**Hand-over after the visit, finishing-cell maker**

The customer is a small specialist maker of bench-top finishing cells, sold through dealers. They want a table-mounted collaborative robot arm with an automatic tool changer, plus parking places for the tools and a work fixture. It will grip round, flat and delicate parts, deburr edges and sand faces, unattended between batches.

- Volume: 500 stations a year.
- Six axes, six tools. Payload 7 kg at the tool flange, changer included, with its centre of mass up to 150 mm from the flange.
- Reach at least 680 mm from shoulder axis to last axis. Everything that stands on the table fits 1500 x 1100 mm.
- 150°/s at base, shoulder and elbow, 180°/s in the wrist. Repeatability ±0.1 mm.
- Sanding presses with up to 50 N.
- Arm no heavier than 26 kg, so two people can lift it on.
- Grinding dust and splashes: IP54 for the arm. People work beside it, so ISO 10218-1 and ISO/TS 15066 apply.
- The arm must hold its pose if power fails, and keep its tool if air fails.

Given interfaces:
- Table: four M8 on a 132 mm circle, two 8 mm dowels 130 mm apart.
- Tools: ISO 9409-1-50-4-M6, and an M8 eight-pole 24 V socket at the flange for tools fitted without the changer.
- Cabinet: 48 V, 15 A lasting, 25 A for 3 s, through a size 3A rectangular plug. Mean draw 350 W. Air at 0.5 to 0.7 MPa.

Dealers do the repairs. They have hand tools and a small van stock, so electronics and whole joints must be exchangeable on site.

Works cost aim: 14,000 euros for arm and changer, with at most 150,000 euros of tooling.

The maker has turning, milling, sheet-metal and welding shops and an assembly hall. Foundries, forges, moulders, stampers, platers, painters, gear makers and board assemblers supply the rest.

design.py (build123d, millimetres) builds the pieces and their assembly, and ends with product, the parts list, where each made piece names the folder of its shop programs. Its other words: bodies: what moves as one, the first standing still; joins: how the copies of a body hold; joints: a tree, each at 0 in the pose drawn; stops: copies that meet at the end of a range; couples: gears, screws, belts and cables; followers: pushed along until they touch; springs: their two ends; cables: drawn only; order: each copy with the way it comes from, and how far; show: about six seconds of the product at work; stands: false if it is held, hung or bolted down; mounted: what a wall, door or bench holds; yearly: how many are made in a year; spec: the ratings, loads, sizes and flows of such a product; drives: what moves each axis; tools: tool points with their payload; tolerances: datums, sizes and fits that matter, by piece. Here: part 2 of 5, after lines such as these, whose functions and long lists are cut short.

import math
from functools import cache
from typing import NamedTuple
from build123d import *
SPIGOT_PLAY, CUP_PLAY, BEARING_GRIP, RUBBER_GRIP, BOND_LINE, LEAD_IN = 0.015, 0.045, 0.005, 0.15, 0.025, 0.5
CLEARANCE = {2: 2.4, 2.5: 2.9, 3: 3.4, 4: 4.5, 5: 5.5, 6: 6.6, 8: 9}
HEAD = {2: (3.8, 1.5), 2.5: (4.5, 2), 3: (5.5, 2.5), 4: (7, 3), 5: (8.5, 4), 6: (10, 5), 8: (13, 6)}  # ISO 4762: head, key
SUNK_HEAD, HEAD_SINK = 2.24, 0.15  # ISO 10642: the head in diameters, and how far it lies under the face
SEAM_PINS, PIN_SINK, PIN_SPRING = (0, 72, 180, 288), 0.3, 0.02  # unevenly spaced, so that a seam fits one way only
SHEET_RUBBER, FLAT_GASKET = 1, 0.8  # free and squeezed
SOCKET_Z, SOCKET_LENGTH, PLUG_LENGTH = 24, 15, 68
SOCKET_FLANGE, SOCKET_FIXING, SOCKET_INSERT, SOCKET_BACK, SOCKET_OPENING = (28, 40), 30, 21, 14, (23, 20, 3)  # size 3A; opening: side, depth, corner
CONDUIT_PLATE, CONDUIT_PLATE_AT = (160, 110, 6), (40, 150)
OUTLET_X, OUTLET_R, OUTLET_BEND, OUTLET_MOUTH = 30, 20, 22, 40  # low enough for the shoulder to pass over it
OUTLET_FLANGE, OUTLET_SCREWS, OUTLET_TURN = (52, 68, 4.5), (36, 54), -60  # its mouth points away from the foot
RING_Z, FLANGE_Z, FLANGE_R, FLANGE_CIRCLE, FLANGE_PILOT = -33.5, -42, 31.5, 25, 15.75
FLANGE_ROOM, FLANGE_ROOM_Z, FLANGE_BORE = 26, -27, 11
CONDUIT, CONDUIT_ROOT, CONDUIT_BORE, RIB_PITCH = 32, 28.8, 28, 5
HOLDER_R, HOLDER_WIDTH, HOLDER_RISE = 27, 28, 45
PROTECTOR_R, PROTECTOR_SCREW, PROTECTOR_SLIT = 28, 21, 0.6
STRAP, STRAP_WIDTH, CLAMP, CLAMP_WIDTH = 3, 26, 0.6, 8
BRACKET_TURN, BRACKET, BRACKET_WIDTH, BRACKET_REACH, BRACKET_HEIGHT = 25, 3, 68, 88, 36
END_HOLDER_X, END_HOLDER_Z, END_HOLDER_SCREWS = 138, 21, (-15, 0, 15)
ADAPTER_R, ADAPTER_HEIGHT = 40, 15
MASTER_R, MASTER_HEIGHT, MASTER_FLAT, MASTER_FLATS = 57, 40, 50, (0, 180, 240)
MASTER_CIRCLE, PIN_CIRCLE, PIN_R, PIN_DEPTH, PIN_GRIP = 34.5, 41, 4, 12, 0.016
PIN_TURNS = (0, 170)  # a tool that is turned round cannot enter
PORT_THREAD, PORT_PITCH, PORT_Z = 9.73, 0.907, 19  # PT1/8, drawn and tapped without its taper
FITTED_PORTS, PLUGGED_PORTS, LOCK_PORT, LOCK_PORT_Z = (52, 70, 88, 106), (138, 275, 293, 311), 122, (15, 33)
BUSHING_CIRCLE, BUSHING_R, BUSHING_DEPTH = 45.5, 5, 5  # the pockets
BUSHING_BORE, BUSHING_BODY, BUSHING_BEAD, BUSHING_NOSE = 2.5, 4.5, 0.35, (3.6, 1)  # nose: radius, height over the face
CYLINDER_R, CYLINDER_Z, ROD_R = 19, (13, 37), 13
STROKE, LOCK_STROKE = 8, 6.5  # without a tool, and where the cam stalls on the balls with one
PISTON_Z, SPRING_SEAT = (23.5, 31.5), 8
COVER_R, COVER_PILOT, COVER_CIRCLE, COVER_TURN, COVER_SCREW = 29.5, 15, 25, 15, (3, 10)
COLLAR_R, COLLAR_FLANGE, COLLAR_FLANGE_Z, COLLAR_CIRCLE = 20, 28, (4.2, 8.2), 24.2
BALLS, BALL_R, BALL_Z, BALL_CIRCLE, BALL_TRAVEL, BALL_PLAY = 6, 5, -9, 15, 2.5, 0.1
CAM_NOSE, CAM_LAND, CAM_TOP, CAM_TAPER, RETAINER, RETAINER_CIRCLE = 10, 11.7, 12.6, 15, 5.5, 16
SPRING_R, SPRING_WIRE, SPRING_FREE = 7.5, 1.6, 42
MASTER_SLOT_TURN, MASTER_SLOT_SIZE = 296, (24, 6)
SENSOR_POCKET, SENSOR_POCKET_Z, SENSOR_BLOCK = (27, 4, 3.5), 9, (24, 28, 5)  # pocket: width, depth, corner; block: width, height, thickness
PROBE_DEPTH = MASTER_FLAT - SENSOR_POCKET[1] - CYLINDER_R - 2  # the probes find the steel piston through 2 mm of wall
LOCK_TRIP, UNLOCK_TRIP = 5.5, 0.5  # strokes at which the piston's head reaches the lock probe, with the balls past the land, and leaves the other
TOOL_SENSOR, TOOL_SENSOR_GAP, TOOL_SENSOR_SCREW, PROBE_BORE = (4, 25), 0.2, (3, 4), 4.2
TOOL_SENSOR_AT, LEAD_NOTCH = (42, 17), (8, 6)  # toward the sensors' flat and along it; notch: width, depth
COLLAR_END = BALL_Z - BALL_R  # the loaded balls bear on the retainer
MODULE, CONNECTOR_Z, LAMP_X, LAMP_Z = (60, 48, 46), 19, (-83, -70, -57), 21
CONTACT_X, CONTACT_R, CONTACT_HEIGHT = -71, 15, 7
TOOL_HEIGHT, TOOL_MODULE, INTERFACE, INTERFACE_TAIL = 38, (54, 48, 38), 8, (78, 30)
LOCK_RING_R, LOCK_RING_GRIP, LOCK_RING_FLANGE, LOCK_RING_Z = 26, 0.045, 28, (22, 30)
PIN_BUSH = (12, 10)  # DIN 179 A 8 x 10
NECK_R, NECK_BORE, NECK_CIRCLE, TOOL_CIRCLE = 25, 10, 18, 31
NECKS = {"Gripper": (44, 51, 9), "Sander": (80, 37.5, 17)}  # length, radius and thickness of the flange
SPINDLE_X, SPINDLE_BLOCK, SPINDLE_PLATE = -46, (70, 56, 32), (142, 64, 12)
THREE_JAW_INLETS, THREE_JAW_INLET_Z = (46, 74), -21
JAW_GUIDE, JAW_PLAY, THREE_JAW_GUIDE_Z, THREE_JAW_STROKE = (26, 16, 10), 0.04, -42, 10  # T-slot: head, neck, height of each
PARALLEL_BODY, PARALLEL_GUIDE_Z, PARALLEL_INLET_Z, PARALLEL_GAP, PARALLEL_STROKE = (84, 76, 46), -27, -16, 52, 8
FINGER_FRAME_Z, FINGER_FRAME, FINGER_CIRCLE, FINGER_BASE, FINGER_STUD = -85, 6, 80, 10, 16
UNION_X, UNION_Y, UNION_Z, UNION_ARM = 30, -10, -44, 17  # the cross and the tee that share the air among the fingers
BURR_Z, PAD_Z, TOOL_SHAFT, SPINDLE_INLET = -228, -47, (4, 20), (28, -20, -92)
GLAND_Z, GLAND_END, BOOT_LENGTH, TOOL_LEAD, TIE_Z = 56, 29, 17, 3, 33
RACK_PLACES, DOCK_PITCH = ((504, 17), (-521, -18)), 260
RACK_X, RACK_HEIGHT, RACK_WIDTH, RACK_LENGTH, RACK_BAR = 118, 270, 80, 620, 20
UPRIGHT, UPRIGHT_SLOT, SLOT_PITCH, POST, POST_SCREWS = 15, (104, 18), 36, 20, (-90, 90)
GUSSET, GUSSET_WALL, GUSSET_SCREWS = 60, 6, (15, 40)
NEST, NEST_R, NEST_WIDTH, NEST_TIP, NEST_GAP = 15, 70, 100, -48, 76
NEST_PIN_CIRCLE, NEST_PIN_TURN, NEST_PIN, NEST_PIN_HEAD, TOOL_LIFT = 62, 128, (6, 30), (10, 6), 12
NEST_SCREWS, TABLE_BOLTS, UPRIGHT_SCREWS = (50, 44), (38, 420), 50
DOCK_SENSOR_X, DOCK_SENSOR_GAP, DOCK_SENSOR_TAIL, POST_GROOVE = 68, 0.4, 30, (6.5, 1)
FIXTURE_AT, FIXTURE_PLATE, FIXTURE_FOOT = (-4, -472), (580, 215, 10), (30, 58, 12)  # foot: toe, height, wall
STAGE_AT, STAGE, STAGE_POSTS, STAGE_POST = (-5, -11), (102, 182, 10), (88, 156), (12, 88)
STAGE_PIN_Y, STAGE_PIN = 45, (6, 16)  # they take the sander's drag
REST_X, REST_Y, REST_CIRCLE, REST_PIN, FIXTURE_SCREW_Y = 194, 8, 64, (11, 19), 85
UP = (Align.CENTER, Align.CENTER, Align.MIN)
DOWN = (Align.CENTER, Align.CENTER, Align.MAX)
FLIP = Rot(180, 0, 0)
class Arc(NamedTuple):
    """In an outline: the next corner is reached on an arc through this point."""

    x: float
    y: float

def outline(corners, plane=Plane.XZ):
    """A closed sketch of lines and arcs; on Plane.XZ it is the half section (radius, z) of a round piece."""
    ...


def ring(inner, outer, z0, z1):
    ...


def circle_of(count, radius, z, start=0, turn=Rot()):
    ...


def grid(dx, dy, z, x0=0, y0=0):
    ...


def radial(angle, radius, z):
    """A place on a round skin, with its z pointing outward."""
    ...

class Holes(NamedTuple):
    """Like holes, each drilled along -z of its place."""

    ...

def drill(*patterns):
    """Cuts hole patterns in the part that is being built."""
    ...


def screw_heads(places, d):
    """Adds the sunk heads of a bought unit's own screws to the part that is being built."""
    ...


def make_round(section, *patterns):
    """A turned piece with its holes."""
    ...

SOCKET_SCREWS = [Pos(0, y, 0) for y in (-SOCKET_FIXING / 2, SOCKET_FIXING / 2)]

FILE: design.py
def make_spring_pin(d, length):  # its coils are drawn as one wall
    return make_round([(d / 4, -PIN_SINK - length), (d / 2 + PIN_SPRING, -PIN_SINK - length, LEAD_IN), (d / 2 + PIN_SPRING, -PIN_SINK, LEAD_IN), (d / 4, -PIN_SINK)])


def socket_flange():
    with BuildSketch() as flange:
        RectangleRounded(*SOCKET_FLANGE, 3)
        with Locations(*SOCKET_SCREWS):
            Circle(CLEARANCE[3] / 2, mode=Mode.SUBTRACT)
    return flange.sketch


def make_base_socket():
    with BuildPart() as socket:
        extrude(socket_flange(), 2)
        with BuildSketch():
            RectangleRounded(SOCKET_FLANGE[0], 24, 3)
        extrude(amount=SOCKET_LENGTH)
        Box(SOCKET_INSERT, SOCKET_INSERT, SOCKET_BACK, align=DOWN)  # the back of the insert, with its terminals
        with Locations((0, 0, SOCKET_LENGTH)):
            Box(SOCKET_INSERT, SOCKET_INSERT, 10, align=DOWN, mode=Mode.SUBTRACT)
    return socket.part


def make_socket_gasket():
    with BuildPart() as gasket:
        extrude(socket_flange(), SHEET_RUBBER)
        Box(SOCKET_INSERT + 0.5, SOCKET_INSERT + 0.5, SHEET_RUBBER, align=UP, mode=Mode.SUBTRACT)
    return gasket.part


def make_base_plug():
    with BuildPart() as plug:
        for z, side, corner in ((0, 31, 4), (PLUG_LENGTH - 22, 31, 4), (PLUG_LENGTH, 23, 10)):
            with BuildSketch(Plane.XY.offset(z)):
                RectangleRounded(side, side, corner)
        loft(ruled=True)
        Box(SOCKET_INSERT, SOCKET_INSERT, 10, align=DOWN)
        with Locations((0, 0, 10)):
            Box(35, 12, 14)  # latch
    return plug.part


def make_flange_plug():
    seat = FLANGE_BORE + 2 * RUBBER_GRIP
    return make_round([(0, -0.8), (seat + 2, -0.8), (seat + 2, 0), (seat, 0), (seat, 6, 1), (seat - 2, 6), (seat - 2, 1), (0, 1)])


def make_tool_socket():
    with BuildPart() as socket:
        revolve(outline([(0, -12), (4, -12), (4, 0), (6, 0), (6, 2), (0, 2)]), Axis.Z)
        with BuildSketch(Plane.XY.offset(2)):
            RegularPolygon(5.5, 6)
        extrude(amount=5)
    return socket.part


# ---------------------------------------------------------------- Conduit holders


def make_strap(tube):
    return make_round(ring(tube - 0.2, tube + STRAP, -STRAP_WIDTH / 2, STRAP_WIDTH / 2))


def make_strap_clamp(tube, buckle):
    r = tube + STRAP
    with BuildPart() as clamp:
        revolve(outline(ring(r, r + CLAMP, -CLAMP_WIDTH / 2, CLAMP_WIDTH / 2)), Axis.Z)
        with BuildSketch(Plane(radial(buckle, r + 0.2, 0))):
            RectangleRounded(14, 24, 2)
            with GridLocations(6, 11, 2, 2):
                Rectangle(3.5, 8, mode=Mode.SUBTRACT)
        extrude(amount=5)
    return clamp.part


END_HOLDER_HOLES = Holes([Pos(BRACKET_REACH, y, 0) * Rot(0, -90, 0) for y in END_HOLDER_SCREWS], 5, 15, "tapped", True)


def make_holder(tube=0):
    """A hinged ring on a foot: a saddle for a link tube, or a flat block for the bracket."""
    centre, foot = (tube + HOLDER_RISE, tube - 3) if tube else (END_HOLDER_X, BRACKET_REACH)
    with BuildPart() as holder:
        with BuildSketch():
            with Locations((centre, 0)):
                Circle(HOLDER_R)
                Rectangle(centre - foot, 34 if tube else 44, align=(Align.MAX, Align.CENTER))
            with Locations((centre + 12, HOLDER_R)):
                RectangleRounded(20, 18, 6)  # latch
            with Locations((centre - 4, -HOLDER_R)):
                Circle(5)  # hinge
        extrude(amount=HOLDER_WIDTH / 2, both=True)
        with Locations((centre, 0, 0)):
            Sphere(HOLDER_R - 2)  # swivel insert
            Hole(CONDUIT / 2)
        if tube:
            Hole(tube + STRAP)
            Cylinder(tube + STRAP + CLAMP, CLAMP_WIDTH, mode=Mode.SUBTRACT)
        else:
            drill(END_HOLDER_HOLES)
    return holder.part


PROTECTOR_BOLT = Holes([Pos(0, PROTECTOR_SCREW, 0) * radial(0, PROTECTOR_R, 0)], CLEARANCE[4], PROTECTOR_R, counterbore=(7.6, PROTECTOR_R - 5))
PROTECTOR_TAP = Holes([Pos(0, -PROTECTOR_SCREW, 0) * radial(180, -PROTECTOR_SLIT / 2, 0)], 4, 12, "flat", True)


def make_protector():
    """One half of the ball; two screws draw the halves onto the conduit."""
    with BuildPart() as half:
        revolve(outline([(CONDUIT / 2, -19), (19, -19), Arc(PROTECTOR_R, 0), (19, 19), (CONDUIT / 2, 19)], Plane.YZ), Axis.Z)
        split(bisect_by=Plane.YZ.offset(PROTECTOR_SLIT / 2), keep=Keep.TOP)
        drill(PROTECTOR_BOLT, PROTECTOR_TAP)
    return half.part


OUTLET_AT = Pos(OUTLET_X, 0, CONDUIT_PLATE[2]) * Rot(0, 0, OUTLET_TURN)
OUTLET_TAPS = Holes([OUTLET_AT * place for place in grid(*OUTLET_SCREWS, 0)], 5, CONDUIT_PLATE[2], "tapped")
OUTLET_BOLTS = Holes(grid(*OUTLET_SCREWS, OUTLET_FLANGE[2]), CLEARANCE[5], OUTLET_FLANGE[2])


def conduit_plate_outline():
    length, width, _ = CONDUIT_PLATE
    with BuildSketch() as sketch:
        RectangleRounded(length, width, 5)
        with Locations((OUTLET_X, 0)):
            Circle(CONDUIT / 2 + 1, mode=Mode.SUBTRACT)
        with GridLocations(length - 20, width - 20, 2, 2):
            Circle(CLEARANCE[6] / 2, mode=Mode.SUBTRACT)
    return sketch.sketch


def make_conduit_plate():
    return make_plate(conduit_plate_outline(), CONDUIT_PLATE[2], OUTLET_TAPS)


def make_conduit_outlet():
    """A flanged bend: the conduit clicks into its mouth, and the tubes and the cable go on through the table."""
    with BuildPart() as outlet:
        with BuildSketch():
            RectangleRounded(*OUTLET_FLANGE[:2], 7)
        extrude(amount=OUTLET_FLANGE[2])
        for bend, socket, mode in ((OUTLET_R, OUTLET_R + 1, Mode.ADD), (CONDUIT_BORE / 2, CONDUIT / 2, Mode.SUBTRACT)):
            with BuildSketch():
                Circle(bend)
            revolve(axis=Axis((-OUTLET_BEND, 0, 0), (0, -1, 0)), revolution_arc=90, mode=mode)
            with Locations(radial(180, OUTLET_BEND, OUTLET_BEND)):
                Cylinder(socket, OUTLET_MOUTH - OUTLET_BEND, align=UP, mode=mode)
        drill(OUTLET_BOLTS)
    return outlet.part


def conduit_path(stops):
    """A smooth curve through places, each with its direction."""
    places, headings = [Vector(*at) for _, at, _ in stops], [Vector(*heading) for _, _, heading in stops]
    return Wire([Bezier(a, a + u * (b - a).length / 3, b - v * (b - a).length / 3, b).edge() for a, u, b, v in zip(places, headings, places[1:], headings[1:])])


def make_corrugated(stops):  # the free loops between the links are drawn smooth
    """A length of conduit that moves with one link, from its first end."""
    path, (outer, root) = Pos(-Vector(*stops[0][1])) * conduit_path(stops), (CONDUIT / 2, CONDUIT_ROOT / 2)
    ribs = round(path.length / RIB_PITCH)
    skin = [((k + share) / ribs, radius) for k in range(ribs) for share, radius in ((0, root), (0.25, outer), (0.75, outer))] + [(1, root)]
    with BuildPart() as conduit:
        for rings, mode in ((skin, Mode.ADD), ([(k / ribs, CONDUIT_BORE / 2) for k in range(ribs + 1)], Mode.SUBTRACT)):
            planes = [Plane(path @ along, (path % along).cross(Vector(1, 0, 0)), path % along) for along, _ in rings]
            loft([Face(Wire.make_circle(radius, plane)) for plane, (_, radius) in zip(planes, rings)], ruled=True, clean=False, mode=mode)
    return conduit.part


def bracket_holes():
    """The tool flange's pattern, as the turned bracket sees it: place and radius."""
    bolts = [(place, CLEARANCE[6] / 2) for place in circle_of(4, FLANGE_CIRCLE, 0, 45 - BRACKET_TURN)]
    return [(Pos(), FLANGE_PILOT + 0.25), (Rot(0, 0, -BRACKET_TURN) * Pos(FLANGE_CIRCLE, 0, 0), 3.2), *bolts]


def make_conduit_bracket():
    with BuildPart() as bracket:
        with BuildSketch(Plane.XZ):
            with BuildLine():
                FilletPolyline((0, BRACKET), (BRACKET_REACH - BRACKET, BRACKET), (BRACKET_REACH - BRACKET, BRACKET_HEIGHT), radius=BRACKET)
                FilletPolyline((0, 0), (BRACKET_REACH, 0), (BRACKET_REACH, BRACKET_HEIGHT), radius=2 * BRACKET)
                Line((0, 0), (0, BRACKET))
                Line((BRACKET_REACH - BRACKET, BRACKET_HEIGHT), (BRACKET_REACH, BRACKET_HEIGHT))
            make_face()
        extrude(amount=BRACKET_WIDTH / 2, both=True)
        Cylinder(BRACKET_WIDTH / 2, BRACKET, align=UP)
        for place, radius in bracket_holes():
            with Locations(place):
                Hole(radius)
        with Locations(*[Pos(0, 0, END_HOLDER_Z) * place for place in END_HOLDER_HOLES.places]):
            Hole(CLEARANCE[5] / 2, BRACKET + 1)
    return bracket.part


# ---------------------------------------------------------------- Tool changer


def adapter_section():
    top, pilot = MASTER_HEIGHT + ADAPTER_HEIGHT, FLANGE_PILOT - SPIGOT_PLAY
    return [(COVER_PILOT, MASTER_HEIGHT, LEAD_IN), (ADAPTER_R, MASTER_HEIGHT, LEAD_IN), (ADAPTER_R, top, LEAD_IN), (pilot, top), (pilot, top + BRACKET + 5, LEAD_IN),
            (FLANGE_BORE, top + BRACKET + 5), (FLANGE_BORE, MASTER_HEIGHT + 4), (COVER_PILOT, MASTER_HEIGHT + 4)]


ADAPTER_BOLTS = Holes(circle_of(4, FLANGE_CIRCLE, MASTER_HEIGHT, 45, FLIP), CLEARANCE[6], ADAPTER_HEIGHT, counterbore=(11, 7))
ADAPTER_HOLES = [ADAPTER_BOLTS, Holes(circle_of(6, MASTER_CIRCLE, MASTER_HEIGHT, 30, FLIP), 5, ADAPTER_HEIGHT, "tapped"),
                 Holes(circle_of(1, FLANGE_CIRCLE, MASTER_HEIGHT, 0, FLIP), 6, ADAPTER_HEIGHT, "reamed"),
                 Holes(circle_of(1, MASTER_CIRCLE, MASTER_HEIGHT, 180, FLIP), 6, 9, "reamed", True)]


def make_adapter():
    return make_round(adapter_section(), *ADAPTER_HOLES)


def master_section():
    (floor, top), seat, rod = CYLINDER_Z, COLLAR_FLANGE_Z[1], ROD_R
    return [(COLLAR_FLANGE, 0, LEAD_IN), (MASTER_R, 0, 1), (MASTER_R, MASTER_HEIGHT, 1), (COVER_R, MASTER_HEIGHT, 0.3), (COVER_R, top),
            (CYLINDER_R + 2.7, top), (CYLINDER_R + 2.7, top - 1.5), (CYLINDER_R, top - 1.5, LEAD_IN), (CYLINDER_R, floor), (rod, floor, 0.3),
            (rod, seat + 2.7), (rod + 1.6, seat + 2.7), (rod + 1.6, seat), (COLLAR_FLANGE, seat)]


def on_flat(angle, spots, sunk=0):
    return [radial(angle, MASTER_FLAT - sunk, z) * Pos(0, y, 0) for y, z in spots]


def pin_places(z, turn=Rot()):
    return [Rot(0, 0, angle) * Pos(PIN_CIRCLE, 0, z) * turn for angle in PIN_TURNS]


MASTER_BOLTS = Holes(circle_of(6, MASTER_CIRCLE, 0, 30, FLIP), CLEARANCE[5], MASTER_HEIGHT, counterbore=(9.5, 5.5))
BUSHING_PLACES = [Rot(0, 0, angle) * Pos(BUSHING_CIRCLE, 0, 0) * FLIP for angle in FITTED_PORTS + PLUGGED_PORTS]
SENSOR_FLAT, TOOL_SENSOR_BORE = radial(240, MASTER_FLAT, MASTER_HEIGHT), Rot(0, 0, 240) * Pos(*TOOL_SENSOR_AT)
MASTER_FACE = [MASTER_BOLTS, Holes(circle_of(6, COLLAR_CIRCLE, COLLAR_FLANGE_Z[1], 30, FLIP), 4, 9.5, "tapped", True),
               Holes(pin_places(0, FLIP), 2 * PIN_R, PIN_DEPTH + 1, "reamed", True), Holes([TOOL_SENSOR_BORE * FLIP], PROBE_BORE, MASTER_HEIGHT - LEAD_NOTCH[1]),
               Holes(BUSHING_PLACES, 4, PORT_Z, blind=True, counterbore=(2 * BUSHING_R, BUSHING_DEPTH))]
MASTER_TOP = Holes(circle_of(1, MASTER_CIRCLE, MASTER_HEIGHT, 180), 6, 8, "reamed", True)
COVER_TAPS = Holes(circle_of(4, COVER_CIRCLE, CYLINDER_Z[1], COVER_TURN), COVER_SCREW[0], 8.5, "tapped", True)
COVER_HOLES = Holes(circle_of(4, COVER_CIRCLE, MASTER_HEIGHT, COVER_TURN), CLEARANCE[COVER_SCREW[0]], MASTER_HEIGHT - CYLINDER_Z[1],
                    countersink=SUNK_HEAD * COVER_SCREW[0] + 2 * HEAD_SINK)
COVER_SPOTS, MODULE_SPOTS = ((-14, 28), (14, 28)), [(y, z) for z in (6, 31) for y in (-19.5, 19.5)]
SENSOR_SPOTS, PROBE_SPOTS = ((-8, 16), (8, 16), (-8, 35), (8, 35)), ((0, PISTON_Z[0] - LOCK_TRIP), (0, PISTON_Z[1] - UNLOCK_TRIP))
PROBE_HOLES = Holes(on_flat(240, PROBE_SPOTS, SENSOR_POCKET[1]), PROBE_BORE, PROBE_DEPTH, "flat", True)
TOOL_SENSOR_TAPS = Holes(on_flat(240, [(TOOL_SENSOR_AT[1], z) for z in (8, 19)]), TOOL_SENSOR_SCREW[0], 7, "tapped", True)
TOOL_SENSOR_SEAT = TOOL_SENSOR_BORE * Pos((TOOL_SENSOR[0] - PROBE_BORE) / 2, 0, TOOL_SENSOR_GAP)  # its set screws press it against the far wall
SET_SCREW_SINK = MASTER_FLAT - TOOL_SENSOR_AT[0] + PROBE_BORE / 2 - TOOL_SENSOR[0] - TOOL_SENSOR_SCREW[1]
MASTER_SIDE = [Holes([radial(angle, MASTER_R, PORT_Z) for angle in FITTED_PORTS + PLUGGED_PORTS], PORT_THREAD, 11, "tapped", True, pitch=PORT_PITCH),
               Holes([radial(LOCK_PORT, MASTER_R, z) for z in LOCK_PORT_Z], 5, 7, "tapped", True),
               Holes([radial(LOCK_PORT, MASTER_R, z) for z in LOCK_PORT_Z], 3, MASTER_R - CYLINDER_R),
               Holes(on_flat(0, COVER_SPOTS) + on_flat(180, MODULE_SPOTS), 4, 8, "tapped", True),
               Holes(on_flat(240, SENSOR_SPOTS, SENSOR_POCKET[1]), 3, 6.5, "tapped", True), TOOL_SENSOR_TAPS, PROBE_HOLES]
MASTER_SLOT = radial(MASTER_SLOT_TURN, MASTER_R - 4, 33)


def sensor_pocket():
    """On the sensors' flat, about its top edge: the pocket is open upward."""
    width, _, corner = SENSOR_POCKET
    with BuildSketch() as pocket:
        RectangleRounded(2 * (MASTER_HEIGHT - SENSOR_POCKET_Z), width, corner)
    return pocket.sketch


def make_master_body():
    with BuildPart() as master:
        revolve(outline(master_section()), Axis.Z)
        for angle in MASTER_FLATS:
            split(bisect_by=Plane(radial(angle, MASTER_FLAT, 0)), keep=Keep.BOTTOM)
        with BuildSketch(Plane(MASTER_SLOT)):
            SlotOverall(*MASTER_SLOT_SIZE, rotation=90)
        extrude(amount=5, mode=Mode.SUBTRACT)
        extrude(SENSOR_FLAT * sensor_pocket(), -SENSOR_POCKET[1], mode=Mode.SUBTRACT)
        with BuildSketch(Plane(TOOL_SENSOR_BORE * Pos(LEAD_NOTCH[0], 0, MASTER_HEIGHT))):
            SlotCenterToCenter(2 * LEAD_NOTCH[0], LEAD_NOTCH[0])
        extrude(amount=-LEAD_NOTCH[1], mode=Mode.SUBTRACT)
        drill(*MASTER_FACE, MASTER_TOP, COVER_TAPS, *MASTER_SIDE)
    return master.part


def cylinder_cover_section():
    seat, pilot = CYLINDER_Z[1], COVER_PILOT - SPIGOT_PLAY
    return [(0, PISTON_Z[1]), (12, PISTON_Z[1], LEAD_IN), (12, seat), (COVER_R - SPIGOT_PLAY, seat, LEAD_IN), (COVER_R - SPIGOT_PLAY, MASTER_HEIGHT),
            (pilot, MASTER_HEIGHT), (pilot, MASTER_HEIGHT + 3.5, LEAD_IN), (0, MASTER_HEIGHT + 3.5)]


def make_cylinder_cover():
    """Its four screws hold spring and air, so that the master is a closed unit off the arm."""
    return make_round(cylinder_cover_section(), COVER_HOLES)


def cam_track():
    """Nose, 45 degree taper that draws the tool up, land that keeps it without air, 15 degree taper that clamps."""
    first = BALL_Z + 2.2
    land = first + CAM_LAND - CAM_NOSE
    top = land + 2 + (CAM_TOP - CAM_LAND) / math.tan(math.radians(CAM_TAPER))
    return [(CAM_NOSE, BALL_Z - 1), (CAM_NOSE, first), (CAM_LAND, land), (CAM_LAND, land + 2), (CAM_TOP, top), (ROD_R - 0.03, top + 1.4), (ROD_R - 0.03, CYLINDER_Z[0] + STROKE)]


def ball_circle(stroke):
    """Where the clamping taper holds the balls."""
    taper, (radius, start) = math.radians(CAM_TAPER), cam_track()[3]
    return radius + (BALL_Z + stroke - start) * math.tan(taper) + BALL_R / math.cos(taper)


PISTON_GROOVE = (CYLINDER_R - 1.65, sum(PISTON_Z) / 2 - 1.4, sum(PISTON_Z) / 2 + 1.4)  # radius, from, to


def piston_section():
    (low, high), stop, head = PISTON_Z, CYLINDER_Z[0] + STROKE, CYLINDER_R - 0.04
    return [(0, BALL_Z - 1), *cam_track(), (ROD_R + 2.5, stop), (ROD_R + 2.5, low), (head, low, LEAD_IN), (head, high, LEAD_IN), (8, high), (8, SPRING_SEAT), (0, SPRING_SEAT)]


def make_piston():
    with BuildPart() as piston:
        revolve(outline(piston_section()), Axis.Z)
        revolve(outline(ring(PISTON_GROOVE[0], CYLINDER_R, *PISTON_GROOVE[1:])), Axis.Z, mode=Mode.SUBTRACT)
    return piston.part


def make_lock_spring():
    return make_round(ring(SPRING_R - SPRING_WIRE, SPRING_R, 0, PISTON_Z[1] - SPRING_SEAT))


def collar_section():
    (low, high), bore, flange = COLLAR_FLANGE_Z, ROD_R + 0.2, COLLAR_FLANGE - 0.03
    return [(bore, COLLAR_END), (COLLAR_R, COLLAR_END), (COLLAR_R, low), (flange, low), (flange, high, LEAD_IN), (bore, high)]


COLLAR_HOLES = [Holes(circle_of(6, COLLAR_CIRCLE, COLLAR_FLANGE_Z[0], 30, FLIP), CLEARANCE[4], 4), Holes(circle_of(BALLS, RETAINER_CIRCLE, COLLAR_END, 30, FLIP), 2.5, 6.5, "tapped", True)]


def make_ball_collar():
    with BuildPart() as collar:
        revolve(outline(collar_section()), Axis.Z)
        with BuildSketch(Plane.XY.offset(COLLAR_END)), PolarLocations(BALL_CIRCLE + BALL_TRAVEL - 4, BALLS):
            SlotCenterToCenter(8, 2 * (BALL_R + BALL_PLAY))  # each window's mouth is narrower than its ball
        extrude(amount=2 * (BALL_R + BALL_PLAY), mode=Mode.SUBTRACT)
        drill(*COLLAR_HOLES)
    return collar.part


RETAINER_SECTION = [(CAM_NOSE + 1, COLLAR_END - RETAINER), (COLLAR_R, COLLAR_END - RETAINER, 0.8), (COLLAR_R, COLLAR_END), (CAM_NOSE + 1, COLLAR_END)]
RETAINER_HOLES = Holes(circle_of(BALLS, RETAINER_CIRCLE, COLLAR_END - RETAINER, 30, FLIP), CLEARANCE[2.5], RETAINER, counterbore=(5, 2.7))


def make_ball_retainer():
    return make_round(RETAINER_SECTION, RETAINER_HOLES)


def make_ball():
    with BuildPart() as ball:
        Sphere(BALL_R)
    return ball.part


PIN_SECTION = [(0, -11), (2.5, -11), (PIN_R - 0.01, -5), (PIN_R - 0.01, 0.5), (PIN_R + PIN_GRIP, 0.5), (PIN_R + PIN_GRIP, PIN_DEPTH, LEAD_IN), (0, PIN_DEPTH)]


def make_locating_pin():
    return make_round(PIN_SECTION)


def make_air_bushing():
    """A bead keeps it in its pocket. Pressed flush by a tool, it fills 82 % of the room round its bore."""
    floor = -BUSHING_DEPTH
    return make_round([(BUSHING_BORE, floor), (BUSHING_BODY, floor), (BUSHING_R + BUSHING_BEAD, floor + 1), (BUSHING_BODY, floor + 2), BUSHING_NOSE, (BUSHING_BORE, BUSHING_NOSE[1])])


def make_fitting(thread, collar, tube):
    return make_round([(tube / 2 - 1, -5), (thread / 2, -5), (thread / 2, 0), (collar - 0.5, 0), (collar - 0.5, 4), (collar, 4), (collar, 6.5, LEAD_IN), (tube / 2, 6.5), (tube / 2, 1), (tube / 2 - 1, 1)])


def make_port_plug():
    with BuildPart() as plug:
        revolve(outline([(0, -6), (PORT_THREAD / 2, -6), (PORT_THREAD / 2, 0), (5.5, 0), (5.5, 1.2, 0.3), (0, 1.2)]), Axis.Z)
        with BuildSketch(Plane.XY.offset(1.2)):
            RegularPolygon(2.5, 6, major_radius=False)
        extrude(amount=-4.5, mode=Mode.SUBTRACT)
    return plug.part


def side_holes(angle, spots, thickness, d, grip, sunk=0):
    """The counterbored holes of a unit that sits on one of the master's flats."""
    return Holes([place * Pos(0, 0, thickness) for place in on_flat(angle, spots, sunk)], CLEARANCE[d], thickness, counterbore=(HEAD[d][0] + 0.5, thickness - grip))


MODULE_HOLES, SIDE_COVER_HOLES = side_holes(180, MODULE_SPOTS, MODULE[0], 4, 5.5), side_holes(0, COVER_SPOTS, 10, 4, 5.5)
SENSOR_HOLES = side_holes(240, SENSOR_SPOTS, SENSOR_BLOCK[2], 3, 3, SENSOR_POCKET[1])
SENSOR_BLOCK_AT = radial(240, MASTER_FLAT - SENSOR_POCKET[1], 25.5)
CONNECTOR_FACE = radial(180, MASTER_FLAT + MODULE[0], CONNECTOR_Z)
LAMP_HOLES = Holes([Pos(x, -MODULE[1] / 2, LAMP_Z) * Rot(90, 0, 0) for x in LAMP_X], 8, 6, "flat", True, pitch=1)


def module_body(length, width, height, lid_screws):
    """A box for the flat at 180 degrees, with a round receptacle on its far end."""
    end = radial(180, MASTER_FLAT + length, CONNECTOR_Z)
    with BuildPart() as module:
        with Locations((-MASTER_FLAT - length / 2, 0, 0)):
            Box(length, width, height, align=UP)
        chamfer(module.edges(), 0.6)
        with Locations(end):
            Box(35, 30, 3, align=UP)
            Cylinder(13, 16, align=UP)
        screw_heads([end * place for place in grid(28, 23, 3)], 3)
        screw_heads([Pos(x, 0, 0) * radial(side, width / 2, z) for x, z in lid_screws for side in (90, 270)], 3)
        with Locations(*[(-MASTER_FLAT - 8.5, math.copysign(width / 2, y), z) for y, z in MODULE_SPOTS]):
            Box(5, 6, 6, mode=Mode.SUBTRACT)  # windows at the heads of its four screws
    return module.part


def make_signal_module():
    with BuildPart() as module:
        add(module_body(*MODULE, ((-94, 26), (-94, 14), (-64, 11))))
        with Locations((CONTACT_X, 0, 0)):
            Cylinder(CONTACT_R + 0.5, CONTACT_HEIGHT + 0.5, align=UP, mode=Mode.SUBTRACT)  # spring contacts
        screw_heads(grid(MODULE[0] - 22, MODULE[1] - 10, MODULE[2], -MASTER_FLAT - MODULE[0] / 2), 3)
        drill(MODULE_HOLES, LAMP_HOLES)
    return module.part


def make_round_connector():
    with BuildPart() as connector:
        revolve(outline([(0, 16), (13, 16), (13, 8), (16.5, 8, 1), (16.5, 17), (15.5, 18), (16.5, 19), (16.5, 22), (15.5, 23), (16.5, 24), (16.5, 30, 1),
                         (14.5, 30), (14.5, 36), (15.5, 36), (15.5, 42), (13.5, 42), (13.5, 70, 1.5), (0, 70)]), Axis.Z)
        with Locations(radial(270, 0, GLAND_Z)):
            Cylinder(10, GLAND_END, align=UP)
        with Locations(radial(270, GLAND_END, GLAND_Z)):
            Cylinder(13, 9, align=DOWN)  # cable clamp
            Box(8, 36, 8, align=DOWN)
        screw_heads([Pos(x, 4 - GLAND_END, GLAND_Z + 4) for x in (-15.5, 15.5)], 2.5)
    return connector.part


def make_cable_boot():
    return make_round([(TOOL_LEAD / 2, 0), (7.5, 0), (7.5, 5), (6.5, 5), (6.5, BOOT_LENGTH, 1.5), (TOOL_LEAD / 2, BOOT_LENGTH)])


def make_cable_tie():
    """Holds the spare length of a lead under its connector."""
    with BuildPart() as tie:
        for more, mode in ((1, Mode.ADD), (0, Mode.SUBTRACT)):
            neck, hank, drop = 14.5 + more, 6 + more, 21
            lean = math.asin((neck - hank) / drop)
            x, y = math.sin(lean), math.cos(lean)
            loop = [(neck * x, neck * y), Arc(-neck, 0), (neck * x, -neck * y), (drop + hank * x, -hank * y), Arc(drop + hank, 0), (drop + hank * x, hank * y)]
            extrude(outline(loop, Plane.XY.offset(TIE_Z)), 1.8, both=True, mode=mode)
    return tie.part


def make_lamp_plug():
    with BuildPart() as plug:
        revolve(outline([(0, -5), (4, -5), (4, 0), (5, 0), (5, 17, 1.5), (0, 17)]), Axis.Z)
        with Locations(Pos(0, 0, 11) * Rot(-90, 0, 0)):
            Cylinder(4.2, 24, align=UP)
    return plug.part


def make_sensor_block():
    width, height, thickness = SENSOR_BLOCK
    with BuildPart() as block:
        with BuildSketch(Plane(SENSOR_BLOCK_AT)):
            RectangleRounded(height, width, 3)
        extrude(amount=thickness)
        with Locations(*PROBE_HOLES.places):
            Cylinder(2, PROBE_DEPTH - 0.3, align=DOWN)  # lock and unlock probes
        screw_heads([SENSOR_BLOCK_AT * Pos(3 * side, -5.5 * side, thickness) for side in (1, -1)], 2)
        drill(SENSOR_HOLES)
    return block.part


def make_tool_sensor():
    """Looks out of the mating face, and finds a tool plate that lies within 0.6 of it."""
    d, length = TOOL_SENSOR
    return make_round([(0, 0), (d / 2, 0, 0.2), (d / 2, length, 0.2), (0, length)])

def make_side_cover():
    with BuildPart() as cover:
        with Locations(radial(0, MASTER_FLAT, MASTER_HEIGHT / 2)):
            Box(MASTER_HEIGHT - 2, 50, 3, align=UP)
            Box(MASTER_HEIGHT - 8, 42, 10, align=UP)
        chamfer(cover.edges().group_by(Axis.X)[-1], 1.5)
        drill(SIDE_COVER_HOLES)
    return cover.part


# ---------------------------------------------------------------- Tool plates


def tool_plate_section():
    return [(LOCK_RING_FLANGE, 0, LEAD_IN), (MASTER_R, 0, 1), (MASTER_R, TOOL_HEIGHT, 1), (LOCK_RING_R, TOOL_HEIGHT, 0.3),
            (LOCK_RING_R, LOCK_RING_Z[1], LEAD_IN), (LOCK_RING_FLANGE, LOCK_RING_Z[1])]


TOOL_BOLTS = Holes(circle_of(4, MASTER_CIRCLE, TOOL_HEIGHT, 45), CLEARANCE[5], TOOL_HEIGHT, counterbore=(9.5, 5.5))
TOOL_FACE = [TOOL_BOLTS, Holes(pin_places(TOOL_HEIGHT), *PIN_BUSH, "reamed", True),
             Holes([Pos(0, 0, TOOL_HEIGHT) * place * FLIP for place in BUSHING_PLACES], 4, TOOL_HEIGHT - PORT_Z, blind=True)]
TOOL_COVER = Pos(0, 0, (TOOL_HEIGHT - MASTER_HEIGHT) / 2)
TOOL_SIDE = [MASTER_SIDE[0], Holes([TOOL_COVER * place for place in on_flat(0, COVER_SPOTS)] + on_flat(180, MODULE_SPOTS)
                                   + on_flat(240, [(y, z) for y in (-9, 9) for z in (6, 32)]), 4, 8, "tapped", True)]
TOOL_MODULE_HOLES, TOOL_CONNECTOR_FACE = side_holes(180, MODULE_SPOTS, TOOL_MODULE[0], 4, 5.5), radial(180, MASTER_FLAT + TOOL_MODULE[0], CONNECTOR_Z)


def make_tool_plate():
    with BuildPart() as plate:
        revolve(outline(tool_plate_section()), Axis.Z)
        for angle in MASTER_FLATS:
            split(bisect_by=Plane(radial(angle, MASTER_FLAT, 0)), keep=Keep.BOTTOM)
        drill(*TOOL_FACE, *TOOL_SIDE)
    return plate.part


def lock_ring_section(stock=0):
    """The balls wedge under the 45 degree cone before the piston ends its stroke, and so draw the faces together."""
    (low, step), lip, room, outer = LOCK_RING_Z, COLLAR_R + 0.1, BALL_CIRCLE + BALL_TRAVEL + BALL_R + 0.3, LOCK_RING_R + LOCK_RING_GRIP + stock
    cone = round(TOOL_HEIGHT + BALL_Z + ball_circle(LOCK_STROKE) + BALL_R * math.sqrt(2), 1) - stock
    return [(room, low, 0.3), (LOCK_RING_FLANGE - 0.2, low, 0.3), (LOCK_RING_FLANGE - 0.2, step), (outer, step), (outer, TOOL_HEIGHT - 0.1, LEAD_IN + stock),
            (lip, TOOL_HEIGHT - 0.1, 2), (lip, cone - lip), (room, cone - room)]


def make_lock_ring():
    return make_round(lock_ring_section())


def make_pin_bush():
    bore, outer = PIN_R + 0.01, PIN_BUSH[0] / 2 + 0.01
    return make_round([(bore, -PIN_BUSH[1]), (outer, -PIN_BUSH[1], LEAD_IN), (outer, 0), (bore, 0, 1)])


def make_plate(sketch, thickness, *patterns):
    """A flat piece with its holes."""
    with BuildPart() as plate:
        extrude(sketch, thickness)
        drill(*patterns)
    return plate.part


def nest_pins(z):
    return [Rot(0, 0, side * NEST_PIN_TURN) * Pos(NEST_PIN_CIRCLE, 0, z) for side in (1, -1)]


INTERFACE_HOLES = [Holes(circle_of(4, NECK_CIRCLE, INTERFACE), CLEARANCE[5], INTERFACE), Holes(circle_of(4, MASTER_CIRCLE, INTERFACE, 45), 5, INTERFACE, "tapped"),
                   Holes(nest_pins(INTERFACE), 6.2, INTERFACE)]


def interface_outline():
    with BuildSketch() as sketch:
        Circle(MASTER_R - 1)
        RectangleRounded(*INTERFACE_TAIL, 8, align=(Align.MIN, Align.CENTER))
        with Locations(*[place * Pos(-5, 0) for place in nest_pins(0)]):
            SlotCenterToCenter(10, 14)
        fillet([corner for corner in sketch.vertices() if abs(math.hypot(corner.X, corner.Y) - MASTER_R + 1) < 0.01], 6)
    return sketch.sketch


def make_interface_plate():
    return make_plate(interface_outline(), INTERFACE, *INTERFACE_HOLES)


def make_tool_module():
    switch = Pos(-74.5, 0, 0) * radial(270, TOOL_MODULE[1] / 2, CONNECTOR_Z)
    with BuildPart() as module:
        add(module_body(*TOOL_MODULE, [(x, z) for x in (-60, -89) for z in (14, 24)]))
        with BuildSketch(Plane.XY.offset(TOOL_HEIGHT)), Locations((CONTACT_X, 0)):
            Circle(CONTACT_R)
            Circle(CONTACT_R - 1.5, mode=Mode.SUBTRACT)
        extrude(amount=CONTACT_HEIGHT)
        with Locations(switch):
            Box(16, 22, 3, align=UP)  # the switch that sets the tool's number
            Cylinder(5.5, 4.5, align=UP)
            with Locations((0, 0, 4.5)):
                Box(5, 1.2, 2, mode=Mode.SUBTRACT)
        screw_heads([switch * place for place in circle_of(2, 8.5, 3, 90)], 2.5)
        drill(TOOL_MODULE_HOLES)
    return module.part


def make_dust_cap():
    return make_round([(0, 16), (13, 16), (13, 8), (14.5, 8), (14.5, 20, 1.5), (2.5, 20), (2.5, 24), (0, 24)])


def make_elbow_fitting():
    with BuildPart() as fitting:
        revolve(outline([(0, -5), (PORT_THREAD / 2, -5), (PORT_THREAD / 2, 4), (5.8, 4), (5.8, 16, 2), (0, 16)]), Axis.Z)
        with BuildSketch():
            RegularPolygon(5.5, 6, major_radius=False)
        extrude(amount=3.5)
        with Locations(radial(0, 0, 10)):
            add(make_round([(0, 0), (5.2, 0), (5.2, 16), (4, 16), (4, 17.5), (5.6, 17.5), (5.6, 19), (0, 19)]))  # with its release collar
            Cylinder(3, 19, align=UP, mode=Mode.SUBTRACT)
        Cylinder(2, 20, mode=Mode.SUBTRACT)
    return fitting.part


# ---------------------------------------------------------------- Tools. z = 0 is the face that each is screwed to
# Grippers, sander and spindle are bought units, drawn without their insides


def neck_section(kind):
    length, flange, thickness = NECKS[kind]
    return [(NECK_BORE, 0), (NECK_BORE, -length - thickness), (flange, -length - thickness, LEAD_IN), (flange, -length, LEAD_IN), (NECK_R, -length), (NECK_R, 0, LEAD_IN)]


NECK_TAPS, TOOL_TAPS = Holes(circle_of(4, NECK_CIRCLE, 0), 5, 10, "tapped", True), Holes(circle_of(3, TOOL_CIRCLE, 0, 75), 5, 10, "tapped", True)


def neck_bolts(kind):
    length, _, thickness = NECKS[kind]
    return Holes([Pos(0, 0, -length) * place for place in TOOL_TAPS.places], CLEARANCE[5], thickness)


def neck_end(kind):
    return Pos(0, 0, -INTERFACE - NECKS[kind][0] - NECKS[kind][2])


def make_neck(kind):
    return make_round(neck_section(kind), NECK_TAPS, neck_bolts(kind))


THREE_JAW_PORTS = Holes([radial(angle, NECKS["Gripper"][1], THREE_JAW_INLET_Z) for angle in THREE_JAW_INLETS], PORT_THREAD, 7, "flat", True, pitch=PORT_PITCH)


PARALLEL_PORT = Holes([radial(90, PARALLEL_BODY[1] / 2, PARALLEL_INLET_Z)], PORT_THREAD, 7, "flat", True, pitch=PORT_PITCH)
PARALLEL_SOCKET = radial(180, PARALLEL_BODY[0] / 2 + 14, PARALLEL_INLET_Z)


def jaw_guide(top, start, play=0):
    """The T section of a jaw or, with play, of its slot."""
    head, neck, step, low = JAW_GUIDE[0] / 2 + play, JAW_GUIDE[1] / 2 + play, top - JAW_GUIDE[2] - play, top - 2 * JAW_GUIDE[2]
    half = [(neck, low), (neck, step), (head, step), (head, top + play)]
    return outline(half + [(-y, z) for y, z in reversed(half)], Plane.YZ.offset(start))


def make_gripper_jaw():
    with BuildPart() as jaw:
        extrude(jaw_guide(THREE_JAW_GUIDE_Z, 14), 38)
        for outer, top, bottom in ((52, -62, -74), (22, -74, -91)):
            with Locations((6, 0, top)):
                Box(outer - 6, 18, top - bottom, align=(Align.MIN, Align.CENTER, Align.MAX))
        screw_heads([radial(0, 22, -86), radial(0, 52, -46)], 3)
        drill(Holes([Pos(x, 0, -74) * FLIP for x in (30, 44)], 10, 4, "flat", True))
    return jaw.part


def make_three_jaw_gripper():
    r = NECKS["Gripper"][1]
    with BuildPart() as gripper:
        revolve(outline([(0, 0), (r, 0), (r, -6.5), (r - 0.5, -7), (r, -7.5), (r, -29), (0, -29)]), Axis.Z)  # with the seam of its lid
        with BuildSketch(Plane.XY.offset(-29)):
            Circle(56)
            RegularPolygon(49, 3, major_radius=False, mode=Mode.INTERSECT)
        extrude(amount=-32)
        with BuildSketch(Plane.XY.offset(THREE_JAW_GUIDE_Z)), PolarLocations(49, 3, 60):
            Rectangle(6, 80)
            SlotOverall(24, 11)  # notches for its screws
        extrude(amount=-20, mode=Mode.SUBTRACT)
        screw_heads(circle_of(3, 42.5, THREE_JAW_GUIDE_Z, 60, FLIP), 6)
        for turn in circle_of(3, 0, 0):
            extrude(turn * jaw_guide(THREE_JAW_GUIDE_Z, 14, JAW_PLAY), 48, mode=Mode.SUBTRACT)
        drill(TOOL_TAPS, THREE_JAW_PORTS)
    return gripper.part


def make_gripper_bracket():
    """Holds the probe that finds a jaw."""
    r = NECKS["Gripper"][1]
    face = radial(0, r + 5, -18)
    with BuildPart() as holder:
        with BuildSketch(Plane(face)):
            RectangleRounded(20, 24, 3)
        extrude(amount=-10)
        Hole(r)
        screw_heads([face * Pos(x, y, 0) for x, y in ((-4, -6), (4, -6), (-1, 6))], 2.5)
    return holder.part


def make_parallel_gripper(electric):
    with BuildPart() as gripper:
        Box(*PARALLEL_BODY, align=DOWN)
        fillet(gripper.edges().filter_by(Axis.Z), 8)
        for turn in circle_of(2, 0, 0):
            extrude(turn * jaw_guide(PARALLEL_GUIDE_Z, 4, JAW_PLAY), 40, mode=Mode.SUBTRACT)
        drill(TOOL_TAPS)
        if electric:
            with Locations(PARALLEL_SOCKET):
                Cylinder(5, 14, align=DOWN)
        else:
            drill(PARALLEL_PORT)
    return gripper.part


def make_parallel_jaw():
    with BuildPart() as jaw:
        extrude(jaw_guide(PARALLEL_GUIDE_Z, 4), 36)
        with Locations((PARALLEL_GAP / 2, 0, PARALLEL_GUIDE_Z - 2 * JAW_GUIDE[2])):
            Box(14, 20, 29, align=(Align.MIN, Align.CENTER, Align.MAX))
    return jaw.part


def shaft_bore(z):
    """The end of a section, round the shaft of a burr or pad."""
    r, length = TOOL_SHAFT
    return [(r + JAW_PLAY, z + 0.3), (r + JAW_PLAY, z + length), (0, z + length)]


def tool_shaft(z):
    r, length = TOOL_SHAFT
    return [(0, z + length), (r, z + length), (r, z)]


def make_sander():
    with BuildPart() as sander:
        revolve(outline([(0, 0), (37, 0), (37, -27, 3), (25, -31), (25, -35), (35, PAD_Z + 0.3), *shaft_bore(PAD_Z)]), Axis.Z)
        with Locations(*circle_of(4, 34, 0, 45)):
            Box(5, 40, 28, align=(Align.MIN, Align.CENTER, Align.MAX), mode=Mode.SUBTRACT)
        with Locations(radial(180, 30, -12)):
            Box(16, 20, 11, align=UP)  # exhaust
        drill(TOOL_TAPS)
    return sander.part


def make_sander_pad():
    return make_round([*tool_shaft(PAD_Z), (36, PAD_Z, 1), (36, -65, 1), (32, -65), (32, -68), (39.5, -72), (39.5, -79), (0, -79)])


FINGER_HOLES = Holes(circle_of(4, FINGER_CIRCLE, FINGER_FRAME_Z, 45, FLIP), 8, FINGER_FRAME, "tapped")
FINGER_NUT_HOLE = Holes([Pos(0, 0, FINGER_FRAME + 5)], 8, 5, "tapped")


def make_finger_frame():
    with BuildPart() as frame:
        revolve(outline([(0, 0), (NECK_R, 0), (NECK_R, -16), (31, -16), (31, -28, 1), (7, -28), (7, FINGER_FRAME_Z), (0, FINGER_FRAME_Z)]), Axis.Z)
        with BuildSketch(Plane.XY.offset(FINGER_FRAME_Z)):
            for turn in (45, 135):
                RectangleRounded(220, 34, 8, rotation=turn)
            with PolarLocations(44, 4, 45):
                SlotOverall(44, 9, mode=Mode.SUBTRACT)
        extrude(amount=FINGER_FRAME)
        drill(NECK_TAPS, FINGER_HOLES, Holes([radial(20, 31, -22)], 7, 6, "flat", True))  # the last hides the stem's set screw
    return frame.part


def make_soft_finger():
    top = -FINGER_BASE
    folds = [corner for k in range(5) for corner in ((5 - k, top - 5.5 - 7.5 * k), (13 - k, top - 9.5 - 7.5 * k, 1.5))]
    with BuildPart() as finger:
        extrude(outline([(-12, top), (12, top), (12, top - 3), *folds, (0, -53), (-8, -64), (-12, -64)]), 17, both=True)
        extrude(outline([(-16, 0), (16, 0), (16, -35), (11, -64), (-11, -64), (-16, -35)], Plane.YZ), 20, both=True, mode=Mode.INTERSECT)
    return finger.part


def make_finger_base():
    with BuildPart() as base:
        with BuildSketch():
            RectangleRounded(28, 34, 4)
        extrude(amount=-FINGER_BASE)
        Cylinder(4, FINGER_STUD, align=UP)  # hollow stud for the air
    return base.part


def make_finger_nut():
    with BuildPart() as nut:
        with BuildSketch(Plane.XY.offset(FINGER_FRAME)):
            RectangleRounded(34, 20, 5)
        extrude(amount=2)
        with BuildSketch(Plane.XY.offset(FINGER_FRAME)):
            RegularPolygon(8.5, 6, major_radius=False)
        extrude(amount=FINGER_NUT_HOLE.depth)
        screw_heads(grid(26, 11, FINGER_FRAME + 2), 3)
        drill(FINGER_NUT_HOLE)
    return nut.part


def make_tube_union(*tubes):
    """A push-in tee or cross; its sockets lie a quarter turn apart."""
    end = UNION_ARM
    with BuildPart() as union:
        Box(11, 11, 11)
        chamfer(union.edges(), 0.8)
        arms = [radial(90 * k, 0, 0) for k in range(1, len(tubes) + 1)]
        with Locations(*arms):
            add(make_round([(0, 5), (4.5, 5), (4.5, end - 8), (5.5, end - 8), (5.5, end - 3), (4, end - 3), (4, end - 1.5), (5.5, end - 1.5), (5.5, end), (0, end)]))
        for arm, tube in zip(arms, tubes):
            with Locations(arm):
                Cylinder(tube / 2, end, align=UP, mode=Mode.SUBTRACT)
        Sphere(3.5, mode=Mode.SUBTRACT)
    return union.part


SPINDLE_PLATE_AT = radial(180, -SPINDLE_X, 0)
SPINDLE_SCREWS = grid(13, 36, 0, 19.5) + grid(24, 24, 0, 123)
SPINDLE_PLATE_HOLES = Holes([place * Pos(0, 0, SPINDLE_PLATE[2]) for place in SPINDLE_SCREWS], CLEARANCE[5], SPINDLE_PLATE[2])
BLOCK_TAPS, SPINDLE_TAPS = (Holes([SPINDLE_PLATE_AT * place for place in places], 5, 10, "tapped", True) for places in (SPINDLE_SCREWS[:4], SPINDLE_SCREWS[4:]))


def make_spindle_block():
    with BuildPart() as block:
        with Locations((SPINDLE_X, 0, 0)):
            Box(*SPINDLE_BLOCK, align=(Align.MIN, Align.CENTER, Align.MAX))
        drill(NECK_TAPS, BLOCK_TAPS)
    return block.part


def spindle_plate_outline():
    with BuildSketch() as sketch:
        Rectangle(*SPINDLE_PLATE[:2], align=(Align.MIN, Align.CENTER))
        with Locations((68, -14), (68, 14)):
            SlotOverall(60, 12, mode=Mode.SUBTRACT)
    return sketch.sketch


def make_spindle_plate():
    return make_plate(spindle_plate_outline(), SPINDLE_PLATE[2], SPINDLE_PLATE_HOLES)


def spindle_lug():
    with BuildPart() as lug, Locations((SPINDLE_X, 0, -123)):
        Box(26, 44, 38, align=(Align.MIN, Align.CENTER, Align.CENTER))
    return lug.part


def make_spindle_housing():
    with BuildPart() as housing:
        revolve(outline([(9.5, -77), (17, -77), (23, -82), (23, -86), (30, -92), (30, -100), (40, -100, 1), (40, -107), (36, -107), (36, -151), (40, -151),
                         (40, -171.5), (39.5, -172), (40, -172.5), (40, -176, 1), (33.5, -176), (33.5, -187, 1), (25, -189), (30, -195), (17, -213), (9.5, -213)]), Axis.Z)
        add(spindle_lug())
        with Locations(SPINDLE_INLET):
            Cylinder(3.5, 9, align=DOWN)  # air that sets how hard the burr presses
        drill(SPINDLE_TAPS)
    return housing.part


def make_spindle_jacket():
    with BuildPart() as jacket:
        revolve(outline(ring(36, 40, -151, -107)), Axis.Z)
        add(spindle_lug(), mode=Mode.SUBTRACT)
    return jacket.part


def spanner_flats(radius, z, height):
    with Locations(*circle_of(2, radius, z, 90)):
        Box(3, 20, height, align=(Align.MIN, Align.CENTER, Align.CENTER), mode=Mode.SUBTRACT)


def make_spindle_motor():
    with BuildPart() as motor:
        revolve(outline([(0, -33), (8, -33), (8, -48), (9.5, -48), (9.5, -72), (15, -72, 1), (15, -77), (9.5, -77), (9.5, -213), (15, -213),
                         (15, BURR_Z + 0.3, 1), *shaft_bore(BURR_Z)]), Axis.Z)
        spanner_flats(7, -42, 8)
        spanner_flats(13.5, -218, 10)
    return motor.part


def make_spindle_burr():
    with BuildPart() as burr:
        revolve(outline([*tool_shaft(BURR_Z), (8, BURR_Z), (8, -243, 2), (3, -243), (3, -246), Arc(4.5, -254), (0.3, -267), (0, -267)]), Axis.Z)
        spanner_flats(7, -236, 7)
    return burr.part


# ---------------------------------------------------------------- Racks

UPRIGHT_HEIGHT, UPRIGHT_Y = RACK_HEIGHT - 2 * RACK_BAR, RACK_LENGTH / 2 - UPRIGHT
BAR_BOLTS = Holes(grid(UPRIGHT_SCREWS, RACK_LENGTH - UPRIGHT, RACK_BAR), CLEARANCE[6], RACK_BAR, counterbore=(11, 10))
BAR_HOLES = [BAR_BOLTS, Holes(grid(*TABLE_BOLTS, RACK_BAR), CLEARANCE[8], RACK_BAR),
             Holes(grid(2 * GUSSET_SCREWS[0], 2 * (UPRIGHT_Y - GUSSET_SCREWS[1]), RACK_BAR), 6, RACK_BAR, "tapped"),
             Holes([place for k in (-1, 0, 1) for place in grid(*NEST_SCREWS, RACK_BAR, 0, k * DOCK_PITCH)], 6, 13.5, "tapped", True)]


def make_rack_bar():
    """Top and foot of a rack; the foot lies upside down."""
    with BuildPart() as bar:
        Box(RACK_WIDTH, RACK_LENGTH, RACK_BAR, align=UP)
        drill(*BAR_HOLES)
    return bar.part


UPRIGHT_FACE = Holes(grid(2 * GUSSET_SCREWS[0], UPRIGHT_HEIGHT - 2 * GUSSET_SCREWS[1], UPRIGHT), 6, UPRIGHT, "tapped")
UPRIGHT_EDGES = Holes([Pos(x, 0, 0) * radial(angle, UPRIGHT_HEIGHT / 2, UPRIGHT / 2) for angle in (90, 270) for x in (-UPRIGHT_SCREWS / 2, UPRIGHT_SCREWS / 2)]
                      + [Pos(0, y, 0) * radial(180, RACK_WIDTH / 2, UPRIGHT / 2) for y in POST_SCREWS], 6, 12, "tapped", True)


def upright_outline():
    with BuildSketch() as sketch:
        Rectangle(RACK_WIDTH, UPRIGHT_HEIGHT)
        with GridLocations(SLOT_PITCH, 0, 2, 1):
            SlotOverall(*UPRIGHT_SLOT, rotation=90, mode=Mode.SUBTRACT)
    return sketch.sketch


def make_upright():
    return make_plate(upright_outline(), UPRIGHT, UPRIGHT_FACE, UPRIGHT_EDGES)


POST_BOLTS = Holes([Pos(0, y, POST) for y in POST_SCREWS], CLEARANCE[6], POST, counterbore=(11, 10))


def post_section():
    """A square extrusion with a fine groove along two sides."""
    (x, groove), half = POST_GROOVE, POST / 2
    side = [(0, half), (half + x - groove, half), (half + x, half - groove), (half + x + groove, half), (POST, half)]
    return side + [(z, -y) for z, y in reversed(side)]


def make_rack_post():
    with BuildPart() as post:
        extrude(outline(post_section(), Plane.ZX), RACK_HEIGHT / 2, both=True)
        drill(POST_BOLTS)
    return post.part


GUSSET_HOLES = Holes([leg * Pos(x, GUSSET_SCREWS[1], GUSSET_WALL) for leg in (Pos(), Rot(-90, 0, 180)) for x in (-GUSSET_SCREWS[0], GUSSET_SCREWS[0])], CLEARANCE[6], GUSSET_WALL)


def make_gusset():
    with BuildPart() as gusset:
        extrude(outline([(0, 0), (GUSSET, 0), (GUSSET, GUSSET_WALL), (GUSSET_WALL, GUSSET), (0, GUSSET)], Plane.YZ), GUSSET / 2, both=True)
        with Locations((0, GUSSET_WALL, GUSSET_WALL)):
            Box(GUSSET - 6, GUSSET, GUSSET, align=(Align.CENTER, Align.MIN, Align.MIN), mode=Mode.SUBTRACT)
        drill(GUSSET_HOLES)
    return gusset.part


NEST_HOLES = [Holes(grid(*NEST_SCREWS, NEST, RACK_X), CLEARANCE[6], NEST, counterbore=(11, 6.5)), Holes(nest_pins(NEST), NEST_PIN[0], NEST, "reamed"),
              Holes([Pos(DOCK_SENSOR_X, 0, NEST)], 8, NEST, "tapped", pitch=1)]


def nest_outline():
    """A fork that opens toward the arm."""
    with BuildSketch() as sketch:
        Circle(NEST_R)
        Rectangle(RACK_X + RACK_WIDTH / 2, NEST_WIDTH, align=(Align.MIN, Align.CENTER))
        fillet([corner for corner in sketch.vertices() if 0 < corner.X < NEST_R], 12)
        split(bisect_by=Plane.YZ.offset(NEST_TIP), keep=Keep.TOP)
        with Locations((-NEST_R / 2, 0)):
            SlotCenterToCenter(NEST_R, NEST_GAP, mode=Mode.SUBTRACT)
    return sketch.sketch


def make_nest():
    return make_plate(nest_outline(), NEST, *NEST_HOLES)


def make_nest_pin():
    """Pressed up through the nest as far as its head."""
    (d, length), (head, height) = NEST_PIN, NEST_PIN_HEAD
    shank = [(d / 2 + PIN_GRIP, 0), (d / 2 + PIN_GRIP, NEST - 1), (d / 2, NEST)]
    return make_round([(0, -height), (head / 2, -height, 0.6), (head / 2, 0), *shank, (d / 2, length, 1), (0, length)])


def make_dock_sensor():
    """Finds the tail of a parked tool's interface plate."""
    with BuildPart() as sensor:
        revolve(outline([(0, NEST - DOCK_SENSOR_GAP), (4, NEST - DOCK_SENSOR_GAP), (4, -16), (5, -16), (5, -DOCK_SENSOR_TAIL, 1.5), (0, -DOCK_SENSOR_TAIL)]), Axis.Z)
        with BuildSketch():
            RegularPolygon(6.5, 6, major_radius=False, rotation=30)
        extrude(amount=-4)
    return sensor.part


# ---------------------------------------------------------------- Work fixture

FIXTURE_BOLTS = Holes(grid(FIXTURE_PLATE[0] - FIXTURE_FOOT[2], 2 * FIXTURE_SCREW_Y, FIXTURE_PLATE[2]), CLEARANCE[5], FIXTURE_PLATE[2], counterbore=(9.5, 5.2))
REST_TAPS = Holes([Pos(x, REST_Y) * place for x in (-REST_X, REST_X) for place in circle_of(3, REST_CIRCLE, FIXTURE_PLATE[2], 90)], 5, FIXTURE_PLATE[2], "tapped")
POST_TAPS = Holes(grid(*STAGE_POSTS, FIXTURE_PLATE[2], *STAGE_AT), 5, FIXTURE_PLATE[2], "tapped")
STAGE_BOLTS = Holes(grid(*STAGE_POSTS, STAGE[2]), CLEARANCE[5], STAGE[2], counterbore=(9.5, 5.2))
STAGE_PINS = Holes([Pos(0, y, STAGE[2]) for y in (-STAGE_PIN_Y, STAGE_PIN_Y)], STAGE_PIN[0], STAGE[2], "reamed")
FIXTURE_FOOT_HOLES = [Holes([Pos(FIXTURE_FOOT[2] / 2, y, FIXTURE_FOOT[1]) for y in (-FIXTURE_SCREW_Y, FIXTURE_SCREW_Y)], 5, 13, "tapped", True),
                      Holes([Pos(FIXTURE_FOOT[0] - 8, y, FIXTURE_FOOT[2]) for y in (-70, 70)], CLEARANCE[6], FIXTURE_FOOT[2])]


def make_slab(size, *patterns):
    with BuildPart() as slab:
        Box(*size, align=UP)
        drill(*patterns)
    return slab.part


def make_fixture_plate():
    return make_slab(FIXTURE_PLATE, FIXTURE_BOLTS, REST_TAPS, POST_TAPS)


def make_stage():
    return make_slab(STAGE, STAGE_BOLTS, STAGE_PINS)


def make_fixture_foot():
    toe, height, wall = FIXTURE_FOOT
    with BuildPart() as foot:
        extrude(outline([(0, 0), (toe, 0), (toe, wall), (wall, wall), (wall, height), (0, height)]), FIXTURE_PLATE[1] / 2, both=True)
        drill(*FIXTURE_FOOT_HOLES)
    return foot.part


def make_stage_post():
    r, height = STAGE_POST[0] / 2, STAGE_POST[1]
    return make_round([(0, -9), (2.5, -9), (2.5, 0), (r, 0), (r, height), (2.5, height), (2.5, height - 14), (0, height - 14)])


def make_rest_pin():
    r, height = REST_PIN[0] / 2, REST_PIN[1]
    return make_round([(0, -9), (2.5, -9), (2.5, 0), (r, 0), (r, height, LEAD_IN), (3.5, height), (3.5, height + 7, 1.5), (0, height + 7)])


def make_flat_workpiece():
    with BuildPart() as work:
        with BuildSketch():
            RectangleRounded(60, 130, 5)
        extrude(amount=10)
        drill(Holes(circle_of(2, STAGE_PIN_Y, 0, 90, FLIP), STAGE_PIN[0] + 0.2, 7, "flat", True))
        drill(Holes([Pos(18, 54, 10), Pos(0, 17, 10)], 10, 10))
    return work.part
